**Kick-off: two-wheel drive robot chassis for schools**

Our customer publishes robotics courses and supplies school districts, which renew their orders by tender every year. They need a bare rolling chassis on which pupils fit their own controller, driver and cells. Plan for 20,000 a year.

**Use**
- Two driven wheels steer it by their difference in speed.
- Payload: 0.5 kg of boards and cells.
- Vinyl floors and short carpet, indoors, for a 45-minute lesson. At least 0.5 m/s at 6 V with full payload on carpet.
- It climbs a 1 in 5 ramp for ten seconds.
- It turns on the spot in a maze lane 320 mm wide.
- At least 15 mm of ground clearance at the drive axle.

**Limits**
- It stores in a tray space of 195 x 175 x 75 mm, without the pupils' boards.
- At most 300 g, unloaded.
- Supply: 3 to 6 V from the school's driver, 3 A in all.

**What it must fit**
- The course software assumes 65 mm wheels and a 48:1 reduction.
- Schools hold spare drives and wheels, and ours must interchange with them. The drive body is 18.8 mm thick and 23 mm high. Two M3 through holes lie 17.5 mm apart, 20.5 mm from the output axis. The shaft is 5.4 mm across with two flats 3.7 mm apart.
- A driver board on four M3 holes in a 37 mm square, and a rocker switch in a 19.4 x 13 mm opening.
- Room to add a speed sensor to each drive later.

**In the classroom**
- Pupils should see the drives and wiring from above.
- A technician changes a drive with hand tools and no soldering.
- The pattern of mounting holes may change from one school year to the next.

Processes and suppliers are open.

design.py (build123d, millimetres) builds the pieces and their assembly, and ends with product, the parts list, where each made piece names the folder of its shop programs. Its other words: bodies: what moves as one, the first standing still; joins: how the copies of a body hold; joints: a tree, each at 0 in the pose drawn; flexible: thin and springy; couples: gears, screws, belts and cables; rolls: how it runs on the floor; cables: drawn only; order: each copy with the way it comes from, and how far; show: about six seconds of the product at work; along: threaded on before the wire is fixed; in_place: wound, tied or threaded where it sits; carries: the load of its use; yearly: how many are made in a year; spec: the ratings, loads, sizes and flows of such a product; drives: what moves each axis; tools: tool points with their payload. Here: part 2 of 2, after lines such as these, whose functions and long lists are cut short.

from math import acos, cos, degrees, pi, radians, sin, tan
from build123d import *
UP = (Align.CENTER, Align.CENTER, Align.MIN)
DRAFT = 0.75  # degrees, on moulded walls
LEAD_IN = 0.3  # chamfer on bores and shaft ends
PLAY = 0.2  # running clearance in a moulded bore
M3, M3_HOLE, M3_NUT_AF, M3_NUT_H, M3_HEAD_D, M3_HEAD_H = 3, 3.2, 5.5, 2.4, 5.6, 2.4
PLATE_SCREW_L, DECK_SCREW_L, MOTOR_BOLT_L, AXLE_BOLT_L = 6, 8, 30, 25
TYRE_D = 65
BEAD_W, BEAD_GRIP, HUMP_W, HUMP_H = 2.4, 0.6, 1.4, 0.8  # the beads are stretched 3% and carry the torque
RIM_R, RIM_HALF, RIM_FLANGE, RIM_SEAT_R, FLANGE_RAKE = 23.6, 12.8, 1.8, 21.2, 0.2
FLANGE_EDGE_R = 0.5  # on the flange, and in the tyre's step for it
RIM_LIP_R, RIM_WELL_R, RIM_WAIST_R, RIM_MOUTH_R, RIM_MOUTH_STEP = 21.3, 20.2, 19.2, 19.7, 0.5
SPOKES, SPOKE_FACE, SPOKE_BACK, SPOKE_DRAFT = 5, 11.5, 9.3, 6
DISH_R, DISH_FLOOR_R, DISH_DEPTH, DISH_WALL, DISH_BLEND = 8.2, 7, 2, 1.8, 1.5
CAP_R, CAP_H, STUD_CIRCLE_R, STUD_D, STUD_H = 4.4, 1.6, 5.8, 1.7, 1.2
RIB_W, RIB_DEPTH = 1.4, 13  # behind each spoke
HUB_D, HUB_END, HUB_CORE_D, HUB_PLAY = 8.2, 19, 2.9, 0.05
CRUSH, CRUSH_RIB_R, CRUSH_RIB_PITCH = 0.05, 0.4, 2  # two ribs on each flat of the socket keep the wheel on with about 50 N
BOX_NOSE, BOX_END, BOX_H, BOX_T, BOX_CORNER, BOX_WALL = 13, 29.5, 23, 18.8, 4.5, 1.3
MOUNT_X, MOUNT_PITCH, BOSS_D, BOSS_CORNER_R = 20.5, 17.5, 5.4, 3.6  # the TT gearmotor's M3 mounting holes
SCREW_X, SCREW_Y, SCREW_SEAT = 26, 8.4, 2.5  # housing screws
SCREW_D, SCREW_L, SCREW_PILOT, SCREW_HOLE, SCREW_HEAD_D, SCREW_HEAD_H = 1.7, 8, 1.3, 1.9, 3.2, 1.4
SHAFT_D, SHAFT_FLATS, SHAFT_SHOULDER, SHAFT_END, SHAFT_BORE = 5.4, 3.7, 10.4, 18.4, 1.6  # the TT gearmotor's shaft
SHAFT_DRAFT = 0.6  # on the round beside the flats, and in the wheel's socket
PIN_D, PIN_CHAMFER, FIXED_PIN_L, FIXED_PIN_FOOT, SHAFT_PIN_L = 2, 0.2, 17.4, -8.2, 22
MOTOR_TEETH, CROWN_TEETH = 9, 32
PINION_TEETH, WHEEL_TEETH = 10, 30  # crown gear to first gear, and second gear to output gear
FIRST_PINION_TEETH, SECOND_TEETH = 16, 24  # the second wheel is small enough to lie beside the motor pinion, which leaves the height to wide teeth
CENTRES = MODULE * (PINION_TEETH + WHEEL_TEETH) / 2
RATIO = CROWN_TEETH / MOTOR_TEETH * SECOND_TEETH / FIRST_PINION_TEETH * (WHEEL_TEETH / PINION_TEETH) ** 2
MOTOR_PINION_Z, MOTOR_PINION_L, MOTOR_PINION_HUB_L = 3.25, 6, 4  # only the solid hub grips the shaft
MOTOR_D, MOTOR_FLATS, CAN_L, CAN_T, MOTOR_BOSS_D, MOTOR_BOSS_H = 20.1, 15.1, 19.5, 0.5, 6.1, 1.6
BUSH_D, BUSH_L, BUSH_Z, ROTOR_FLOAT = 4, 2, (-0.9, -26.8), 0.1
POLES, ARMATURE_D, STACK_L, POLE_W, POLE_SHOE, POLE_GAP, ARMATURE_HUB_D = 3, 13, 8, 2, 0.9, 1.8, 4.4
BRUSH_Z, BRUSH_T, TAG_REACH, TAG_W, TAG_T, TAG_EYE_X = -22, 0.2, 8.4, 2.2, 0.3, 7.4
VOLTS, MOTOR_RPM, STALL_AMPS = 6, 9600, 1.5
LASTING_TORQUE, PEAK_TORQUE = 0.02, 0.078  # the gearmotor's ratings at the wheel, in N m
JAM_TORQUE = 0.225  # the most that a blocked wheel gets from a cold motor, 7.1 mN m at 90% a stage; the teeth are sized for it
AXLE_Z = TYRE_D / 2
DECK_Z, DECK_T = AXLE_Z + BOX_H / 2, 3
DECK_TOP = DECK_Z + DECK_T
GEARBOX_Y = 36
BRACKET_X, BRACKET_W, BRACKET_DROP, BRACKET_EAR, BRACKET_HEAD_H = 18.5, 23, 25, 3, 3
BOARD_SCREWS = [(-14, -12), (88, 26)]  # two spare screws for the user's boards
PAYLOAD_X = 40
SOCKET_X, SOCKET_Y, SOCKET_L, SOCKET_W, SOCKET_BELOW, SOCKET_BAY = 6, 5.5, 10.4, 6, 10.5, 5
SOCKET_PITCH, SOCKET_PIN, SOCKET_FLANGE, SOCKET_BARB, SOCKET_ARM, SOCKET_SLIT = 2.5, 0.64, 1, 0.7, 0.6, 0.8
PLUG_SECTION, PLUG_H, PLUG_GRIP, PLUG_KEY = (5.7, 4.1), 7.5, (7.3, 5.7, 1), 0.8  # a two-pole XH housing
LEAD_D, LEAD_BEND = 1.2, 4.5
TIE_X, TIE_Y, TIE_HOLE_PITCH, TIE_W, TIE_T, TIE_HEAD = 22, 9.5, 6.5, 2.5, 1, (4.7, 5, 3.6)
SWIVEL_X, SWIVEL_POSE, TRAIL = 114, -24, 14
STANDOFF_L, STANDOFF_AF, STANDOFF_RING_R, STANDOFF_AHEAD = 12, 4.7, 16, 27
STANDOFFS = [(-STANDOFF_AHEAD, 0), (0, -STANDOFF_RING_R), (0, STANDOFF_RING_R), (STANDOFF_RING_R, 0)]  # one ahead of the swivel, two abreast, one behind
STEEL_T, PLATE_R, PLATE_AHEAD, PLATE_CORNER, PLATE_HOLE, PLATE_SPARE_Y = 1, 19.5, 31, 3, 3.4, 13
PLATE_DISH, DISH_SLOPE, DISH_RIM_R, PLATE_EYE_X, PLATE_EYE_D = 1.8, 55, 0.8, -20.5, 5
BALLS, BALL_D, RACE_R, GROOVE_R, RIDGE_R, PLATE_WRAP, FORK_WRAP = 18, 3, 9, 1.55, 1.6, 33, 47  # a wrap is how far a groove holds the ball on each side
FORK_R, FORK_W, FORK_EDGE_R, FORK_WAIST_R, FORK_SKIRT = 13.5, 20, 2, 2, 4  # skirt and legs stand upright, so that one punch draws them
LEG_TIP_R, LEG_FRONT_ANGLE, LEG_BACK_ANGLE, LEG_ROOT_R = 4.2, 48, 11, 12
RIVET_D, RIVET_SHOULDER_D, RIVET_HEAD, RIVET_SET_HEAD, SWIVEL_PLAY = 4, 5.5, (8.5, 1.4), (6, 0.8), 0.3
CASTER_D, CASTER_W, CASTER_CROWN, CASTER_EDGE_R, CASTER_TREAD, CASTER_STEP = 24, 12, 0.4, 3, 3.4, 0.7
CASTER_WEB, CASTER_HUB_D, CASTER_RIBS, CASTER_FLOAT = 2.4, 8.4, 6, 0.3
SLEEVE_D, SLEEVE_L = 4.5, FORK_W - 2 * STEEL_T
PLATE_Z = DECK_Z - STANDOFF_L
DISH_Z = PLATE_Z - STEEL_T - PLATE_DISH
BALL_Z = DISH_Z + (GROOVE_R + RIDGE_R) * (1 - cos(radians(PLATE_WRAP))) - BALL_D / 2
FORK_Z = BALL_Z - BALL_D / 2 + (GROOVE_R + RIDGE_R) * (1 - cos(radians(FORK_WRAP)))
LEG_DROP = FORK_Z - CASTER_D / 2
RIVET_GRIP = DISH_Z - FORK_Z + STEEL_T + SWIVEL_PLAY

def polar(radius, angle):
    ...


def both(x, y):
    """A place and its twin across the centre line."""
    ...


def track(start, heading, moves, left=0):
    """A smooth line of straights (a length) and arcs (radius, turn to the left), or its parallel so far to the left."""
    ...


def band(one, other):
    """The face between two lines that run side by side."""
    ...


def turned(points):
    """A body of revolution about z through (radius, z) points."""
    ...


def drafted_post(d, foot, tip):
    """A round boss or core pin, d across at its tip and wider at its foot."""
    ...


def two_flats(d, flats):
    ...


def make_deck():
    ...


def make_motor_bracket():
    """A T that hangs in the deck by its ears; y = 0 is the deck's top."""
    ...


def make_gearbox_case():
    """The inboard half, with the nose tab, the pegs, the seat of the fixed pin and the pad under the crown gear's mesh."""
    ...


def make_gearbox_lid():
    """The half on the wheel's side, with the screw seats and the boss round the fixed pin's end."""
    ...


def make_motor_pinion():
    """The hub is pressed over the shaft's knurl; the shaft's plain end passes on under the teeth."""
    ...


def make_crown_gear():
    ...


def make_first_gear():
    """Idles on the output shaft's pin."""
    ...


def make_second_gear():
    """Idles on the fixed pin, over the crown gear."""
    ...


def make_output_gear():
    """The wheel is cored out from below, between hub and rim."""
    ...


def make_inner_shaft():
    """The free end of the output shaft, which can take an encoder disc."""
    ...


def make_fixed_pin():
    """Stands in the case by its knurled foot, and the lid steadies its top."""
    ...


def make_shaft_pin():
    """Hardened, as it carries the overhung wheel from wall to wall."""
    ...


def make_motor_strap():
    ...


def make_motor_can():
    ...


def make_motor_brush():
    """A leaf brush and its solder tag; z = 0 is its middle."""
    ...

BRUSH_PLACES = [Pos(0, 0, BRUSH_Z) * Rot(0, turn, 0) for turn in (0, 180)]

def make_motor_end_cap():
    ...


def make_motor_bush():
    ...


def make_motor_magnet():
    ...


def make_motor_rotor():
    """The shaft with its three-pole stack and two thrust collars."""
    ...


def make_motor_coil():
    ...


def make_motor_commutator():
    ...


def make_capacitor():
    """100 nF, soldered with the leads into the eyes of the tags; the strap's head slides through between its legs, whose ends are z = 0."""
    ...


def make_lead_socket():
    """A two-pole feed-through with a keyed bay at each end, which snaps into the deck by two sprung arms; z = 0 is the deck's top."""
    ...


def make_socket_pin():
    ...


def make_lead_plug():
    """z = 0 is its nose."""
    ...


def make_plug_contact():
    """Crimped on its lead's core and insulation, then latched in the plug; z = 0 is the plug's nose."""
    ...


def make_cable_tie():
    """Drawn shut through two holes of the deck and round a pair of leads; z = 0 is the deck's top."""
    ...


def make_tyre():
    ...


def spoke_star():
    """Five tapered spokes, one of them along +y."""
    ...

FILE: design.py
def hub_socket():
    """The room for the TT gearmotor's shaft, 5.4 with two flats, and the core above it."""
    depth = SHAFT_END - SHAFT_SHOULDER + 0.3
    mouth, floor = -HUB_END, depth - HUB_END
    with BuildPart() as socket:
        r = (SHAFT_D + HUB_PLAY) / 2
        add(turned([(0, mouth), (r, mouth), (r - depth * tan(radians(SHAFT_DRAFT)), floor), (0, floor)]))
        Box(2 * SHAFT_D, SHAFT_FLATS + HUB_PLAY, 2 * HUB_END, mode=Mode.INTERSECT)
        with GridLocations(CRUSH_RIB_PITCH, SHAFT_FLATS + 2 * (CRUSH_RIB_R - CRUSH), 2, 2):
            add(turned([(0, mouth), (CRUSH_RIB_R / 2, mouth), (CRUSH_RIB_R, mouth + 2), (CRUSH_RIB_R, floor), (0, floor)]), mode=Mode.SUBTRACT)
        extrude(Plane.XY.offset(mouth) * two_flats(SHAFT_D + 2 * LEAD_IN, SHAFT_FLATS + 2 * LEAD_IN), LEAD_IN + 0.1, taper=45)
        add(drafted_post(HUB_CORE_D, floor, SPOKE_BACK))
    return socket.part


def make_rim():
    flange, floor = RIM_HALF - RIM_FLANGE, SPOKE_FACE - DISH_DEPTH
    with BuildPart() as rib:
        with BuildSketch(Plane.XY.offset(-SPOKE_BACK)), Locations((HUB_D / 2 - 1, 0)):
            Rectangle(RIM_WELL_R + 1.4 - HUB_D / 2, RIB_W, align=(Align.MIN, Align.CENTER))
        extrude(amount=RIB_DEPTH, taper=DRAFT)
        mirror(about=Plane.XY, mode=Mode.REPLACE)
    with BuildPart() as stud:
        add(drafted_post(STUD_D, floor, floor + STUD_H))
        fillet(stud.edges().group_by(Axis.Z)[-1], 0.6)
    with BuildPart() as cap:
        add(drafted_post(2 * CAP_R, floor, floor + CAP_H))
        fillet(cap.edges().group_by(Axis.Z)[-1], 0.7)
    with BuildPart() as dish:
        with BuildSketch(Plane.XZ) as section:
            Polygon((0, floor), (DISH_FLOOR_R, floor), (DISH_R, SPOKE_FACE), (DISH_R + DISH_BLEND, SPOKE_FACE), (0, RIM_HALF), align=None)
            fillet(section.vertices().sort_by_distance((DISH_R, SPOKE_FACE, 0))[0], DISH_BLEND)
            fillet(section.vertices().sort_by_distance((DISH_FLOOR_R, floor, 0))[0], DISH_BLEND / 3)
        revolve(axis=Axis.Z)
    with BuildPart() as rim:
        extrude(spoke_star(), SPOKE_FACE - SPOKE_BACK)
        draft(rim.faces().filter_by(Plane.XY, reverse=True), Plane.XY.offset(SPOKE_BACK), SPOKE_DRAFT)
        fillet(rim.edges().group_by(Axis.Z)[-1], 0.5)
        with BuildSketch(Plane.XZ) as barrel:
            Polygon(
                (RIM_WAIST_R, SPOKE_BACK), (RIM_MOUTH_R, RIM_MOUTH_STEP - RIM_HALF), (RIM_LIP_R - RIM_MOUTH_STEP, RIM_MOUTH_STEP - RIM_HALF), (RIM_LIP_R, -RIM_HALF),
                (RIM_R, -RIM_HALF), (RIM_R, -flange - FLANGE_RAKE), (RIM_SEAT_R, -flange), (RIM_SEAT_R, flange),
                (RIM_R, flange + FLANGE_RAKE), (RIM_R, RIM_HALF), (RIM_LIP_R, RIM_HALF), (RIM_WELL_R, SPOKE_FACE + 0.3), (RIM_WELL_R - 0.1, SPOKE_BACK + 1.2), align=None)
            fillet(barrel.vertices().group_by(Axis.Y)[0] + barrel.vertices().group_by(Axis.Y)[-1], 0.8)
            fillet([barrel.vertices().sort_by_distance((RIM_R, hand * flange, 0))[0] for hand in (-1, 1)], FLANGE_EDGE_R)
            hump = flange - BEAD_W - 0.1
            for hand in (-1, 1):  # humps keep the tyre's beads against the flanges
                corners = [(RIM_SEAT_R, hump), (RIM_SEAT_R + HUMP_H, hump - 0.2), (RIM_SEAT_R + HUMP_H, hump - HUMP_W + 0.2), (RIM_SEAT_R, hump - HUMP_W)]
                Polygon(*[(r, hand * z) for r, z in corners[::-hand]], align=None)
        revolve(axis=Axis.Z)
        add(turned([(0, floor - DISH_WALL), (DISH_FLOOR_R + 0.6, floor - DISH_WALL), (DISH_R + 0.6, SPOKE_BACK), (0, SPOKE_BACK)]))
        add(drafted_post(HUB_D, floor - DISH_WALL, -HUB_END))
        with PolarLocations(0, SPOKES, start_angle=90):
            add(rib.part)
        add(dish.part, mode=Mode.SUBTRACT)
        add(cap.part)
        with PolarLocations(STUD_CIRCLE_R, SPOKES, start_angle=90):
            add(stud.part)
        add(hub_socket(), mode=Mode.SUBTRACT)
    return rim.part


# ---------------------------------------------------------------- caster


def race(wrap, sense):
    """The run of a face from the axis through a ball groove, which dips down (sense = -1) or rises."""
    half_width = (GROOVE_R + RIDGE_R) * sin(radians(wrap))
    return [RACE_R - half_width, (RIDGE_R, sense * wrap), (GROOVE_R, -2 * sense * wrap), (RIDGE_R, sense * wrap)]


def plate_line(depth, run):
    """The plate's section, so far above its underside, and run beyond the dish."""
    ramp = (PLATE_DISH - (RIDGE_R + DISH_RIM_R) * (1 - cos(radians(DISH_SLOPE)))) / sin(radians(DISH_SLOPE))
    moves = race(PLATE_WRAP, 1)[:-1] + [(RIDGE_R, PLATE_WRAP + DISH_SLOPE), ramp, (DISH_RIM_R, -DISH_SLOPE), run]
    return track((0, -STEEL_T - PLATE_DISH), 0, moves, depth)


def plate_outline():
    with BuildSketch() as outline:
        Circle(PLATE_R)
        Rectangle(PLATE_AHEAD, 2 * PLATE_R, align=(Align.MAX, Align.CENTER))
        fillet(outline.vertices().group_by(Axis.X)[0], PLATE_CORNER)
    return outline.sketch


PLATE_HOLES = STANDOFFS + both(-STANDOFF_AHEAD, PLATE_SPARE_Y)


def make_caster_plate():
    """z = 0 is its top."""
    with BuildPart() as plate:
        revolve(Plane.XZ * band(plate_line(0, PLATE_AHEAD), plate_line(STEEL_T, PLATE_AHEAD)), Axis.Z)
        extrude(plate_outline(), 2 * PLATE_DISH, both=True, mode=Mode.INTERSECT)
        Cylinder(RIVET_D / 2 + 0.05, 4 * PLATE_DISH, mode=Mode.SUBTRACT)
        with Locations(*PLATE_HOLES):
            Hole(PLATE_HOLE / 2)
        with Locations((PLATE_EYE_X, 0)):
            Hole(PLATE_EYE_D / 2)
    return plate.part


def fork_form(inset, depth, length):
    """The solid whose skin is the fork's outside (inset = 0) or its inside."""
    with BuildPart() as form:
        with BuildSketch(Plane.XY.offset(-inset)) as plan:
            Circle(FORK_R - inset)
            Rectangle(length, FORK_W - 2 * inset, align=(Align.MIN, Align.CENTER))
            fillet(plan.vertices().filter_by_position(Axis.X, 0, FORK_R - inset - 1), FORK_WAIST_R + inset)
        extrude(amount=inset - depth)
        fillet(form.edges().group_by(Axis.Z)[-1].sort_by(Axis.X)[:-1], FORK_EDGE_R - inset)
        groove = track((0, 0), 0, race(FORK_WRAP, -1), -inset)
        with BuildSketch(Plane.XZ):
            with BuildLine():
                add(groove)
                Polyline(groove @ 1, groove @ 1 + (0, 1), groove @ 0 + (0, 1), groove @ 0)
            make_face()
        revolve(axis=Axis.Z, mode=Mode.SUBTRACT)
    return form.part


def fork_side():
    """The trimmed edge of skirt and legs, seen along the axle."""
    axle = Vector(TRAIL, -LEG_DROP)
    front, back = axle + polar(LEG_TIP_R, 270 - LEG_FRONT_ANGLE), axle + polar(LEG_TIP_R, LEG_BACK_ANGLE)
    root = Vector(front.X + (FORK_SKIRT + front.Y) / tan(radians(LEG_FRONT_ANGLE)), -FORK_SKIRT)
    heel = Vector(back.X - (1 - back.Y) * tan(radians(LEG_BACK_ANGLE)), 1)
    with BuildSketch() as side:
        with BuildLine():
            ThreePointArc(front, axle + (0, -LEG_TIP_R), back)
            Polyline(back, heel, (-FORK_R - 1, 1), (-FORK_R - 1, -FORK_SKIRT), root, front)
        make_face()
        fillet(side.vertices().sort_by_distance(root)[0], LEG_ROOT_R)
    return side.sketch


def make_caster_fork():
    """z = 0 is its top."""
    depth, length = LEG_DROP + LEG_TIP_R + 1, TRAIL + LEG_TIP_R + 2
    with BuildPart() as fork:
        add(fork_form(0, depth, length))
        add(fork_form(STEEL_T, depth + 1, length + 1), mode=Mode.SUBTRACT)
        extrude(Plane.XZ * fork_side(), FORK_R + 1, both=True, mode=Mode.INTERSECT)
        Cylinder((RIVET_SHOULDER_D + SWIVEL_PLAY) / 2, 4 * STEEL_T, mode=Mode.SUBTRACT)
        with Locations(Pos(TRAIL, 0, -LEG_DROP) * Rot(90, 0, 0)):
            Cylinder(M3_HOLE / 2, 2 * FORK_W, mode=Mode.SUBTRACT)
    return fork.part


def rivet_body():
    """(radius, z) from the head up to the shoulder, which is z = 0."""
    r, under = RIVET_HEAD[0] / 2, -RIVET_GRIP - RIVET_HEAD[1]
    return [(0, under), (r - 0.5, under), (r, under + 0.5), (r, -RIVET_GRIP), (RIVET_SHOULDER_D / 2, -RIVET_GRIP), (RIVET_SHOULDER_D / 2, 0), (RIVET_D / 2, 0)]


def make_swivel_rivet():
    r, top = RIVET_SET_HEAD[0] / 2, STEEL_T + RIVET_SET_HEAD[1]
    with BuildPart() as rivet:
        add(turned(rivet_body() + [(RIVET_D / 2, STEEL_T), (r, STEEL_T), (r, top), (0, top)]))
        fillet(rivet.edges().group_by(Axis.Z)[-1], 0.5)
    return rivet.part


def make_caster_wheel():
    """The face at +z is closed; the other is cored out between ribs."""
    r, side, hub_end = CASTER_D / 2, CASTER_W / 2, SLEEVE_L / 2 - CASTER_FLOAT
    well_r, hub_r, web = r - CASTER_TREAD, CASTER_HUB_D / 2, side - CASTER_STEP - CASTER_WEB
    with BuildPart() as rib:
        with BuildSketch(Plane.XY.offset(-web)), Locations(((hub_r + well_r) / 2, 0)):
            Rectangle(well_r - hub_r + 2, RIB_W)
        extrude(amount=web + side - 2 * CASTER_STEP, taper=DRAFT)
        mirror(about=Plane.XY, mode=Mode.REPLACE)
    with BuildPart() as wheel:
        with BuildSketch(Plane.XZ) as section:
            face = [(r - CASTER_CROWN, side), (well_r, side), (well_r - CASTER_STEP, side - CASTER_STEP), (hub_r + 0.1, side - CASTER_STEP), (hub_r, hub_end), (0, hub_end)]
            back = [(0, -hub_end), (hub_r, -hub_end), (hub_r + 0.2, web), (well_r - 0.2, web), (well_r, -side), (r - CASTER_CROWN, -side)]
            Polygon(*back, (r, 0), *face, align=None)
            fillet(section.vertices().group_by(Axis.X)[-2], CASTER_EDGE_R)
            fillet(section.vertices().filter_by_position(Axis.X, hub_r + 0.05, well_r - 0.1), 0.6)
        revolve(axis=Axis.Z)
        with PolarLocations(0, CASTER_RIBS):
            add(rib.part)
        waist = (SLEEVE_D + PLAY) / 2
        mouth = waist + hub_end * tan(radians(SHAFT_DRAFT))
        bell = [(mouth, hub_end - LEAD_IN), (mouth + LEAD_IN, hub_end), (0, hub_end)]
        add(turned([*[(x, -z) for x, z in bell[::-1]], (waist, 0), *bell]), mode=Mode.SUBTRACT)
    return wheel.part


# ---------------------------------------------------------------- standard parts


def hexagon(across_flats, height):
    r = across_flats / 2
    with BuildPart() as body:
        add(turned([(0, 0), (r, 0), (1.16 * r, 0.12 * r), (1.16 * r, height - 0.12 * r), (r, height), (0, height)]))
        with BuildSketch():
            RegularPolygon(r, 6, major_radius=False)
        extrude(amount=height, mode=Mode.INTERSECT)
    return body.part


def shank(d, length, point):
    return turned([(0, -length), (d / 2 - point[0], -length), (d / 2, point[1] - length), (d / 2, 0), (0, 0)])


def make_pan_screw(length, d=M3, head_d=M3_HEAD_D, head_h=M3_HEAD_H, point=(0.35, 0.35)):
    with BuildPart() as screw:
        Cylinder(head_d / 2, head_h, align=UP)
        fillet(screw.edges().group_by(Axis.Z)[-1], head_h * 0.55)
        add(shank(d, length, point))
        with BuildSketch(Plane.XZ) as recess:
            Polygon((0, head_h * 0.3), (d / 2, head_h), (-d / 2, head_h), align=None)
        extrude(amount=d / 9, both=True, mode=Mode.SUBTRACT)
        extrude(recess.sketch.rotate(Axis.Z, 90), d / 9, both=True, mode=Mode.SUBTRACT)
    return screw.part


def make_hex_bolt(length):
    with BuildPart() as bolt:
        add(hexagon(M3_NUT_AF, 2))
        add(shank(M3, length, (0.35, 0.35)))
    return bolt.part


def make_nut():
    """A nylon insert locks it."""
    with BuildPart() as nut:
        add(hexagon(M3_NUT_AF, M3_NUT_H))
        add(turned([(0, M3_NUT_H), (2.6, M3_NUT_H), (2.6, 3.4), (2.2, 4), (0, 4)]))
        Hole(M3 / 2)
    return nut.part


def make_standoff():
    with BuildPart() as standoff:
        add(hexagon(STANDOFF_AF, STANDOFF_L))
        Hole(M3 / 2)
    return standoff.part


def make_ball():
    with BuildPart() as ball:
        Sphere(BALL_D / 2)
    return ball.part


def make_axle_sleeve():
    with BuildPart() as sleeve:
        Cylinder(SLEEVE_D / 2, SLEEVE_L)
        chamfer(sleeve.edges().filter_by(GeomType.CIRCLE), 0.15)
        Hole(M3_HOLE / 2)
    return sleeve.part


# ---------------------------------------------------------------- places

SIDES = [Pos(0, hand * GEARBOX_Y, AXLE_Z) * Rot(-90 * hand, 0, 0) for hand in (-1, 1)]  # the two gearmotors are alike, one of them turned over
MOTORS = [side * Plane((BOX_END, 0, 0), x_dir=(0, -1, 0), z_dir=(-1, 0, 0)).location for side in SIDES]
WHEELS = [side * Pos(0, 0, SHAFT_SHOULDER + HUB_END) * Rot(0, 0, turn) for side, turn in zip(SIDES, (0, 180))]
IDLE_AXIS, FLIP = Pos(CENTRES, 0, 0), Rot(180, 0, 0)
CLAMP_HALF = BOX_T / 2 + DECK_T
MOUNTS = [side * Pos(x, y, 0) for side in SIDES for x, y in both(MOUNT_X, MOUNT_PITCH / 2)]
BRACKETS = [Pos(BRACKET_X, hand * GEARBOX_Y + face * (BOX_T + DECK_T) / 2 + DECK_T / 2, DECK_TOP) * Rot(90, 0, 0) for hand in (-1, 1) for face in (-1, 1)]
POSTS = [Pos(SWIVEL_X + x, y, 0) for x, y in STANDOFFS]
SWIVEL = Pos(SWIVEL_X, 0, 0) * Rot(0, 0, SWIVEL_POSE)
CASTER_AXLE = SWIVEL * Pos(TRAIL, 0, CASTER_D / 2) * Rot(90, 0, 0)
SOCKETS = [Pos(SOCKET_X, hand * SOCKET_Y, DECK_TOP) for hand in (-1, 1)]
PLUGS = [socket * Pos(0, 0, SOCKET_BAY - SOCKET_BELOW) for socket in SOCKETS]
TIES = [Pos(TIE_X, hand * TIE_Y, DECK_TOP) * Rot(0, 0, 90 - 90 * hand) for hand in (-1, 1)]
WAYS = [Pos(hand * SOCKET_PITCH / 2, 0, 0) for hand in (1, -1)]

if __name__ == "__main__":
    bracket, case, lid, strap = make_motor_bracket(), make_gearbox_case(), make_gearbox_lid(), make_motor_strap()
    pinion, crown, first, second = make_motor_pinion(), make_crown_gear(), make_first_gear(), make_second_gear()
    output, inner_shaft, fixed_pin, shaft_pin = make_output_gear(), make_inner_shaft(), make_fixed_pin(), make_shaft_pin()
    can, end_cap, bush, magnet, brush = make_motor_can(), make_motor_end_cap(), make_motor_bush(), make_motor_magnet(), make_motor_brush()
    rotor, coil, commutator, capacitor = make_motor_rotor(), make_motor_coil(), make_motor_commutator(), make_capacitor()
    socket, socket_pin, plug, contact = make_lead_socket(), make_socket_pin(), make_lead_plug(), make_plug_contact()
    rim, tyre, ball, standoff, nut, cable_tie = make_rim(), make_tyre(), make_ball(), make_standoff(), make_nut(), make_cable_tie()
    plate_screw, deck_screw, motor_bolt = make_pan_screw(PLATE_SCREW_L), make_pan_screw(DECK_SCREW_L), make_pan_screw(MOTOR_BOLT_L)
    housing_screw = make_pan_screw(SCREW_L, SCREW_D, SCREW_HEAD_D, SCREW_HEAD_H, (0.7, 1.35))
    assembly = Compound(children=[
        Pos(0, 0, DECK_Z) * make_deck(),  # Deck-1
        *[place * bracket for place in BRACKETS],  # Motor bracket
        *[side * FLIP * case for side in SIDES],  # Gearbox case
        *[side * lid for side in SIDES],  # Gearbox lid
        *[side * Pos(x, y, SCREW_SEAT) * housing_screw for side in SIDES for x, y in both(SCREW_X, SCREW_Y)],  # Housing screw
        *[side * strap for side in SIDES],  # Motor strap
        *[motor * can for motor in MOTORS],  # Motor can
        *[motor * end_cap for motor in MOTORS],  # Motor end cap
        *[motor * Pos(0, 0, z) * bush for motor in MOTORS for z in BUSH_Z],  # Motor bush
        *[motor * Rot(0, 0, turn) * magnet for motor in MOTORS for turn in (0, 180)],  # Motor magnet
        *[motor * place * brush for motor in MOTORS for place in BRUSH_PLACES],  # Motor brush
        *[motor * rotor for motor in MOTORS],  # Motor rotor
        *[motor * place * coil for motor in MOTORS for place in PolarLocations(0, POLES)],  # Motor coil
        *[motor * commutator for motor in MOTORS],  # Motor commutator
        *[motor * Pos(0, -MOTOR_FLATS / 2, BRUSH_Z) * Rot(90, 0, 0) * capacitor for motor in MOTORS],  # Capacitor
        *[motor * Pos(0, 0, MOTOR_PINION_Z) * Rot(0, 0, -90) * pinion for motor in MOTORS],  # Motor pinion
        *[side * IDLE_AXIS * Pos(0, 0, FIXED_PIN_FOOT) * fixed_pin for side in SIDES],  # Fixed pin
        *[side * IDLE_AXIS * crown for side in SIDES],  # Crown gear
        *[side * first for side in SIDES],  # First gear
        *[side * IDLE_AXIS * second for side in SIDES],  # Second gear
        *[side * output for side in SIDES],  # Output gear
        *[side * shaft_pin for side in SIDES],  # Shaft pin
        *[side * FLIP * inner_shaft for side in SIDES],  # Inner shaft
        *[wheel * rim for wheel in WHEELS],  # Rim
        *[wheel * tyre for wheel in WHEELS],  # Tyre
        *[mount * Pos(0, 0, CLAMP_HALF) * motor_bolt for mount in MOUNTS],  # Motor bolt
        *[mount * Pos(0, 0, -CLAMP_HALF) * FLIP * nut for mount in MOUNTS],  # Nut
        *[post * Pos(0, 0, PLATE_Z) * standoff for post in POSTS],  # Standoff
        *[post * Pos(0, 0, DECK_TOP) * deck_screw for post in POSTS],  # Deck screw
        *[post * Pos(0, 0, PLATE_Z - STEEL_T) * FLIP * plate_screw for post in POSTS],  # Plate screw
        *[Pos(x, y, DECK_TOP) * deck_screw for x, y in BOARD_SCREWS],  # Deck screw
        *[Pos(x, y, DECK_Z) * FLIP * nut for x, y in BOARD_SCREWS],  # Nut
        Pos(SWIVEL_X, 0, PLATE_Z) * make_caster_plate(),  # Caster plate-1
        Pos(SWIVEL_X, 0, DISH_Z) * make_swivel_rivet(),  # Swivel rivet-1
        *[Pos(SWIVEL_X, 0, BALL_Z) * place * ball for place in PolarLocations(RACE_R, BALLS)],  # Swivel ball
        SWIVEL * Pos(0, 0, FORK_Z) * make_caster_fork(),  # Caster fork-1
        CASTER_AXLE * make_axle_sleeve(),  # Axle sleeve-1
        CASTER_AXLE * make_caster_wheel(),  # Caster wheel-1
        CASTER_AXLE * Pos(0, 0, -FORK_W / 2) * FLIP * make_hex_bolt(AXLE_BOLT_L),  # Axle bolt-1
        CASTER_AXLE * Pos(0, 0, FORK_W / 2) * nut,  # Axle nut-1
        *[place * socket for place in SOCKETS],  # Lead socket
        *[place * pole * socket_pin for place in SOCKETS for pole in WAYS],  # Socket pin
        *[place * plug for place in PLUGS],  # Lead plug
        *[place * pole * contact for place in PLUGS for pole in WAYS],  # Plug contact
        *[place * cable_tie for place in TIES],  # Cable tie
    ])


def spot(place, x=0, y=0, z=0):
    return [round(v, 3) for v in (place * Pos(x, y, z)).position]


def way(place, x=0, y=0, z=0):
    return [round(a - b, 3) for a, b in zip((place * Pos(x, y, z)).position, place.position)]


def copies(piece, count, k=0):
    """The names of the k-th set of so many copies."""
    return [f"{piece}-{k * count + n}" for n in range(1, count + 1)]


INNER_BRACKETS, OUTER_BRACKETS = ["Motor bracket-2", "Motor bracket-3"], ["Motor bracket-1", "Motor bracket-4"]


def gearbox_order(k):
    side, n = SIDES[k], k + 1
    out, back, rear = way(side, z=1), way(side, z=-1), way(side, x=1)
    motor = [f"Motor {part}-{n}" for part in ("can", "end cap", "rotor", "commutator")]
    motor += copies("Motor bush", 2, k) + copies("Motor magnet", 2, k) + copies("Motor brush", 2, k) + copies("Motor coil", POLES, k)
    return [
        {"group": f"motor {n}", "steps": [{"put": motor}, {"put": [f"Motor pinion-{n}"], "from": way(side, x=-1), "travel": 10},
                                          {"put": [f"Capacitor-{n}"], "from": back, "travel": 10}]},
        {"group": f"shaft {n}", "steps": [{"put": [f"Inner shaft-{n}"]}, {"put": [f"Shaft pin-{n}"], "from": out, "travel": 15}]},
        {"group": f"gearmotor {n}", "steps": [
            {"put": [f"Gearbox case-{n}"]},
            *[{"put": [piece], "from": out, "travel": 35} for piece in (
                f"Fixed pin-{n}", f"@shaft {n}", f"Crown gear-{n}", f"@motor {n}", f"First gear-{n}", f"Second gear-{n}", f"Output gear-{n}", f"Gearbox lid-{n}")],
            {"put": copies("Housing screw", 2, k), "from": out, "travel": 20},
            {"put": [f"Motor strap-{n}"], "from": rear, "travel": 30}]},
        {"group": f"drive {n}", "steps": [
            {"put": [f"@gearmotor {n}"]},
            {"put": [OUTER_BRACKETS[k]], "from": out, "travel": 15},
            {"put": copies("Motor bolt", 2, k), "from": out, "travel": 35}]},
        {"group": f"wheel {n}", "steps": [{"put": [f"Rim-{n}"]}, {"put": [f"Tyre-{n}"], "from": out, "travel": 30}]},
    ]


def mounting_order(k):
    """The drive slides in from the side with the deck between its gearbox and its bracket's ears, and hangs there while the nuts go on."""
    return [
        {"put": [f"@drive {k + 1}"], "from": way(SIDES[k], z=1), "travel": 45},
        {"put": copies("Nut", 2, k), "path": [way(SIDES[k], z=-7), [0, 0, -35]]},
    ]


def lead(k, pole):
    """From a motor's tag, sagging inboard and clear of the switch, through its tie, and in a loop up into its plug."""
    hand = 2 * k - 1
    tag = Vector(spot(MOTORS[k], (1 - 2 * pole) * TAG_EYE_X, -MOTOR_FLATS / 2, BRUSH_Z))
    lower = tag.Z < AXLE_Z
    crimp = Vector(spot(PLUGS[k] * WAYS[lower], z=-PLUG_H))
    tie = Vector(TIE_X, hand * (TIE_Y + (lower - 0.5) * LEAD_D), DECK_Z - LEAD_D / 2)
    tie_in, tie_out = tie + (TIE_W, 0, 0), tie - (TIE_W, 0, 0)
    slant = Vector(0, hand, -1).normalized()
    turn = tie_in + (slant + (1, 0, 0)) * (LEAD_BEND if lower else LEAD_BEND + LEAD_D)
    fall = tie_out - (LEAD_BEND, 0, LEAD_BEND)
    foot = Vector(fall.X, fall.Y, crimp.Z)
    sag = Spline(tag, turn, tangents=[(-1, -hand, 0 if lower else -1), -slant])
    bends = [TangentArc(turn, tie_in, tangent=-slant), TangentArc(tie_out, fall, tangent=(-1, 0, 0)), TangentArc(foot, crimp, tangent=(0, 0, -1))]
    points = [(sag @ (n / 4), sag % (n / 4)) for n in range(4)] + [(bend @ (n / 4), bend % (n / 4)) for bend in bends for n in range(5)]
    return {"d": LEAD_D, "finish": ("red plastic", "black plastic")[pole], "through": [["chassis", list(at), list(heading)] for at, heading in points]}


def made_piece(name, material, finish, **more):
    return {name: {"folder": name.lower().replace(" ", "_"), "material": material, "finish": finish, **more}}


MOTOR = f"small brushed DC motor 130, {VOLTS} V, {MOTOR_RPM} rpm, {STALL_AMPS} A stalled, finely knurled shaft"
LEAD_SOCKET = f"keyed feed-through panel socket for XH plugs, 2 poles, {SOCKET_PITCH} mm pitch, 3 A"
LEAD_PLUG = f"keyed XH crimp plug, 2 poles, {SOCKET_PITCH} mm pitch, 3 A"
YELLOW, WHITE, BRIGHT = "#f7d000 plastic", "#f2f0e8 plastic", "zinc steel"
NAMES = ("near", "far")

product = {
    "name": "Two-wheel drive robot chassis",
    "yearly": 20000,
    "pieces": {
        **made_piece("Deck", "PETG", "clear"),
        **made_piece("Motor bracket", "PETG", "clear"),
        **made_piece("Gearbox case", "ABS", YELLOW),
        **made_piece("Gearbox lid", "ABS", YELLOW),
        **made_piece("Motor strap", "TPU", "clear"),
        **made_piece("Motor pinion", "acetal (POM)", WHITE),
        **made_piece("Crown gear", "PA6", WHITE),
        **made_piece("First gear", "acetal (POM)", WHITE),
        **made_piece("Second gear", "PA6", WHITE),
        **made_piece("Output gear", "acetal (POM)", WHITE),
        **made_piece("Inner shaft", "acetal (POM)", WHITE),
        **made_piece("Fixed pin", "bolt steel 23MnB4", "steel"),
        **made_piece("Shaft pin", "bolt steel 23MnB4", "steel"),
        **made_piece("Rim", "ABS", YELLOW),

        **made_piece("Tyre", "rubber NR", "black rubber"),
        **made_piece("Caster plate", "steel DC01", BRIGHT),
        **made_piece("Caster fork", "steel DC01", BRIGHT),
        **made_piece("Swivel rivet", "cold-heading steel C10C", BRIGHT, set=True),
        **made_piece("Caster wheel", "PP", "white plastic"),
        "Motor can": {"bought": MOTOR, "material": "steel", "finish": BRIGHT, "grams": 5.6},
        "Motor end cap": {"bought": MOTOR, "material": "nylon", "finish": "black plastic", "grams": 1.1},
        "Motor bush": {"bought": MOTOR, "material": "bronze", "finish": "bronze", "grams": 0.13},
        "Motor magnet": {"bought": MOTOR, "material": "ferrite", "finish": "dark grey paint", "grams": 2.1},
        "Motor brush": {"bought": MOTOR, "material": "phosphor bronze", "finish": "copper", "grams": 0.07},
        "Motor rotor": {"bought": MOTOR, "material": "steel", "finish": "steel", "grams": 4.6},
        "Motor coil": {"bought": MOTOR, "material": "copper", "finish": "copper", "grams": 0.5},
        "Motor commutator": {"bought": MOTOR, "material": "copper", "finish": "copper", "grams": 0.2},
        "Capacitor": {"bought": "ceramic disc capacitor 100 nF 50 V", "material": "ceramic", "finish": "#c87a30 paint", "grams": 0.1},
        "Lead socket": {"bought": LEAD_SOCKET, "material": "nylon", "finish": "white plastic", "grams": 0.5},
        "Socket pin": {"bought": LEAD_SOCKET, "material": "brass", "finish": "brass", "grams": 0.03},
        "Lead plug": {"bought": LEAD_PLUG, "material": "nylon", "finish": "white plastic", "grams": 0.15},
        "Plug contact": {"bought": LEAD_PLUG, "material": "phosphor bronze", "finish": "tin", "grams": 0.05},
        "Cable tie": {"bought": "cable tie 2.5 x 100, nylon, 80 N", "material": "pa66", "finish": "natural white nylon", "grams": 0.3, "flexible": True},
        "Housing screw": {"bought": f"TAPPING {SCREW_D}x{SCREW_L}", "finish": BRIGHT},
        "Motor bolt": {"bought": f"ISO7045 M3x{MOTOR_BOLT_L}", "finish": BRIGHT},
        "Deck screw": {"bought": f"ISO7045 M3x{DECK_SCREW_L} with nylon locking patch", "finish": BRIGHT},
        "Plate screw": {"bought": f"ISO7045 M3x{PLATE_SCREW_L} with nylon locking patch", "finish": BRIGHT},
        "Nut": {"bought": "ISO10511 M3", "finish": BRIGHT},
        "Standoff": {"bought": f"hexagon standoff M3 x {STANDOFF_L}, female-female, {STANDOFF_AF} across flats, brass", "material": "brass", "finish": "brass", "grams": 1.3,
                     "threads": [{"male": False, "d": M3, "pitch": 0.5, "from": [0, 0, z], "to": [0, 0, STANDOFF_L / 2]} for z in (0, STANDOFF_L)]},
        "Swivel ball": {"bought": f"BALL {BALL_D}"},
        "Axle sleeve": {"bought": f"round spacer M3 x {SLEEVE_L}, bore {M3_HOLE}, outside {SLEEVE_D}, zinc steel", "material": "steel", "finish": BRIGHT, "grams": 1.1},
        "Axle bolt": {"bought": f"ISO4017 M3x{AXLE_BOLT_L}", "finish": BRIGHT},
        "Axle nut": {"bought": "ISO10511 M3", "finish": BRIGHT},
    },
    "bodies": {
        "chassis": ["Deck-1"],  # the swivel balls roll round at half the fork's speed, but count with the chassis
        **{f"{name} {body}": parts for k, name in enumerate(NAMES) for body, parts in {
            "wheel": [f"{piece}-{k + 1}" for piece in ("Output gear", "Shaft pin", "Inner shaft", "Rim", "Tyre")],
            "second gear": [f"Second gear-{k + 1}"],
            "first gear": [f"First gear-{k + 1}"],
            "crown gear": [f"Crown gear-{k + 1}"],
            "rotor": [f"Motor {part}-{k + 1}" for part in ("rotor", "commutator", "pinion")] + copies("Motor coil", POLES, k),
        }.items()},
        "caster fork": ["Caster fork-1", "Axle sleeve-1", "Axle bolt-1", "Axle nut-1"],
        "caster wheel": ["Caster wheel-1"],
    },
    "joins": [
        *[[f"{one}-{n}", f"{other}-{n}", how] for n in (1, 2) for one, other, how in (
            ("Motor pinion", "Motor rotor", "press"), ("Fixed pin", "Gearbox case", "press"), ("Shaft pin", "Inner shaft", "press"), ("Shaft pin", "Output gear", "press"),
            ("Rim", "Output gear", "press"), ("Tyre", "Rim", "snap"), ("Motor strap", "Gearbox case", "snap"), ("Motor strap", "Gearbox lid", "snap"))],
        *[[f"Capacitor-{k + 1}", brush, "solder"] for k in (0, 1) for brush in copies("Motor brush", 2, k)],
        ["Swivel rivet-1", "Caster plate-1", "stake"],
        *[[socket, "Deck-1", "snap"] for socket in copies("Lead socket", 2)],
        *[[contact, pin, "press"] for contact, pin in zip(copies("Plug contact", 4), copies("Socket pin", 4))],
        *[[tie, "Deck-1", "tie"] for tie in copies("Cable tie", 2)],
    ],
    "joints": [
        *[{"name": f"{name} {body}", "type": "hinge", "on": "chassis", "moves": f"{name} {body}", "at": spot(side, x), "axis": axis}
          for name, side in zip(NAMES, SIDES) for body, x, axis in (
              ("wheel", 0, [0, 1, 0]), ("second gear", CENTRES, [0, 1, 0]), ("first gear", 0, [0, 1, 0]), ("crown gear", CENTRES, [0, 1, 0]), ("rotor", BOX_END, [1, 0, 0]))],
        {"name": "caster swivel", "type": "hinge", "on": "chassis", "moves": "caster fork", "at": spot(SWIVEL, z=FORK_Z), "axis": [0, 0, 1]},
        {"name": "caster wheel", "type": "hinge", "on": "caster fork", "moves": "caster wheel", "at": spot(CASTER_AXLE), "axis": way(CASTER_AXLE, z=-1)},
    ],
    "couples": [
        {"follows": f"{name} {follows}", "drive": f"{name} {drive}", "ratio": ratio, "between": [f"{one}-{k + 1}", f"{other}-{k + 1}"]}
        for k, name in enumerate(NAMES) for follows, drive, ratio, one, other in (
            ("second gear", "wheel", -WHEEL_TEETH / PINION_TEETH, "Second gear", "Output gear"),
            ("first gear", "second gear", -SECOND_TEETH / FIRST_PINION_TEETH, "First gear", "Second gear"),
            ("crown gear", "first gear", -WHEEL_TEETH / PINION_TEETH, "Crown gear", "First gear"),
            ("rotor", "crown gear", (2 * k - 1) * CROWN_TEETH / MOTOR_TEETH, "Motor pinion", "Crown gear"))
    ],
    # The lasting torque is a quarter of the rated peak; the speed is that without load.
    "drives": [{"joint": f"{name} wheel", "by": [f"Motor can-{k + 1}", f"Motor rotor-{k + 1}"], "rated": LASTING_TORQUE, "peak": PEAK_TORQUE, "speed": MOTOR_RPM / RATIO * 6}
               for k, name in enumerate(NAMES)],
    "rolls": {"along": [-1, 0, 0], "wheels": [["near wheel", "Tyre-1"], ["far wheel", "Tyre-2"], ["caster wheel", "Caster wheel-1"]]},
    "tools": [{"on": "Deck-1", "at": [PAYLOAD_X, 0, DECK_TOP], "payload_kg": 0.5}],
    "carries": [{"on": ["Deck-1"], "newtons": 5}],
    # Supply: the kit is sold without cells, switch or driver. The user's H-bridge gives one rail, 3 to 6 V and 3 A at most, by an XH plug in the top of each lead socket (3 A a pole).
    # Near motor: socket and plug 1. Far motor: socket and plug 2. Each has a red and a black lead of 0.25 mm2 and 100 nF across its tags, and draws 0.16 A free, 1.5 A stalled.
    # There is no brake, encoder, sensor or stop button: the driver shorts a motor to brake it, and the user's battery switch stops both.
    # Nor is there a fuse yet: a motor bears 0.5 A for good (1 W in its winding, the can near 60 C) and a stall for some seconds, so the chassis needs a resettable fuse ahead of each motor's plug, its place and rating still to be found.
    # Until then the user's supply must hold each motor to a lasting 0.5 A; an L298N has no limit of its own.
    # The leads are crimped and latched in their plug, then soldered to the bare motor with the capacitor; cables have no joins or step of their own
    "cables": [lead(k, pole) for k in (0, 1) for pole in (0, 1)],
    # Gears, journals and the swivel's race are greased as they go together; the grease is left out
    "order": [
        *gearbox_order(0),
        *gearbox_order(1),
        {"group": "plate", "steps": [
            {"put": ["Caster plate-1"]},
            {"put": copies("Standoff", 4), "from": [0, 0, 1], "travel": 10},
            {"put": copies("Plate screw", 4), "from": [0, 0, -1], "travel": 10}]},
        {"group": "caster wheel", "steps": [{"put": ["Caster wheel-1"]}, {"put": ["Axle sleeve-1"], "from": way(CASTER_AXLE, z=1), "travel": 20}]},
        {"group": "caster", "steps": [
            {"put": ["Swivel rivet-1"]},
            {"put": ["Caster fork-1"], "from": [0, 0, 1], "travel": 30},
            *[{"put": copies("Swivel ball", BALLS)[first::2], "from": [0, 0, 1], "travel": 10} for first in (0, 1)],
            {"put": ["@plate"], "from": [0, 0, 1], "travel": 10},
            {"put": ["@caster wheel"], "from": [0, 0, -1], "travel": 25},
            {"put": ["Axle bolt-1"], "from": way(CASTER_AXLE, z=-1), "travel": 30},
            {"put": ["Axle nut-1"], "from": way(CASTER_AXLE, z=1), "travel": 10}]},
        {"put": ["Deck-1"]},
        *[{"put": [f"Lead socket-{k + 1}", *copies("Socket pin", 2, k)], "from": [0, 0, 1], "travel": 15} for k in (0, 1)],
        {"put": ["Deck screw-5", "Deck screw-6"], "from": [0, 0, 1], "travel": 12},
        {"put": ["Nut-5", "Nut-6"], "from": [0, 0, -1], "travel": 8},
        {"put": INNER_BRACKETS, "from": [0, 0, 1], "travel": 35},
        *mounting_order(0),
        *mounting_order(1),
        *[{"put": [f"Lead plug-{k + 1}", *copies("Plug contact", 2, k)], "from": [0, 0, -1], "travel": 15} for k in (0, 1)],
        {"put": copies("Cable tie", 2), "in_place": "tied"},
        {"put": ["@caster"], "from": [0, 0, -1], "travel": 10},
        {"put": copies("Deck screw", 4), "from": [0, 0, 1], "travel": 12},
        *[{"put": [f"@wheel {k + 1}"], "from": way(side, z=1), "travel": 15} for k, side in enumerate(SIDES)],
    ],
    "show": [
        {"move": {"roll": 30, "caster swivel": -SWIVEL_POSE}, "seconds": 0.6},
        {"move": {"roll": 180}, "seconds": 1.6},
        {"move": {"roll": 140, "caster swivel": 180 - SWIVEL_POSE}, "seconds": 1},
        {"move": {"roll": -40}, "seconds": 1.8},
        {"move": {"roll": 0, "caster swivel": 360}, "seconds": 1},
    ],
    "spec": {"grams": 239, "size": [None, 157, TYRE_D], "volts": VOLTS, "loads": [{"joint": f"{name} wheel", "newton_metres": JAM_TORQUE} for name in NAMES]},
}
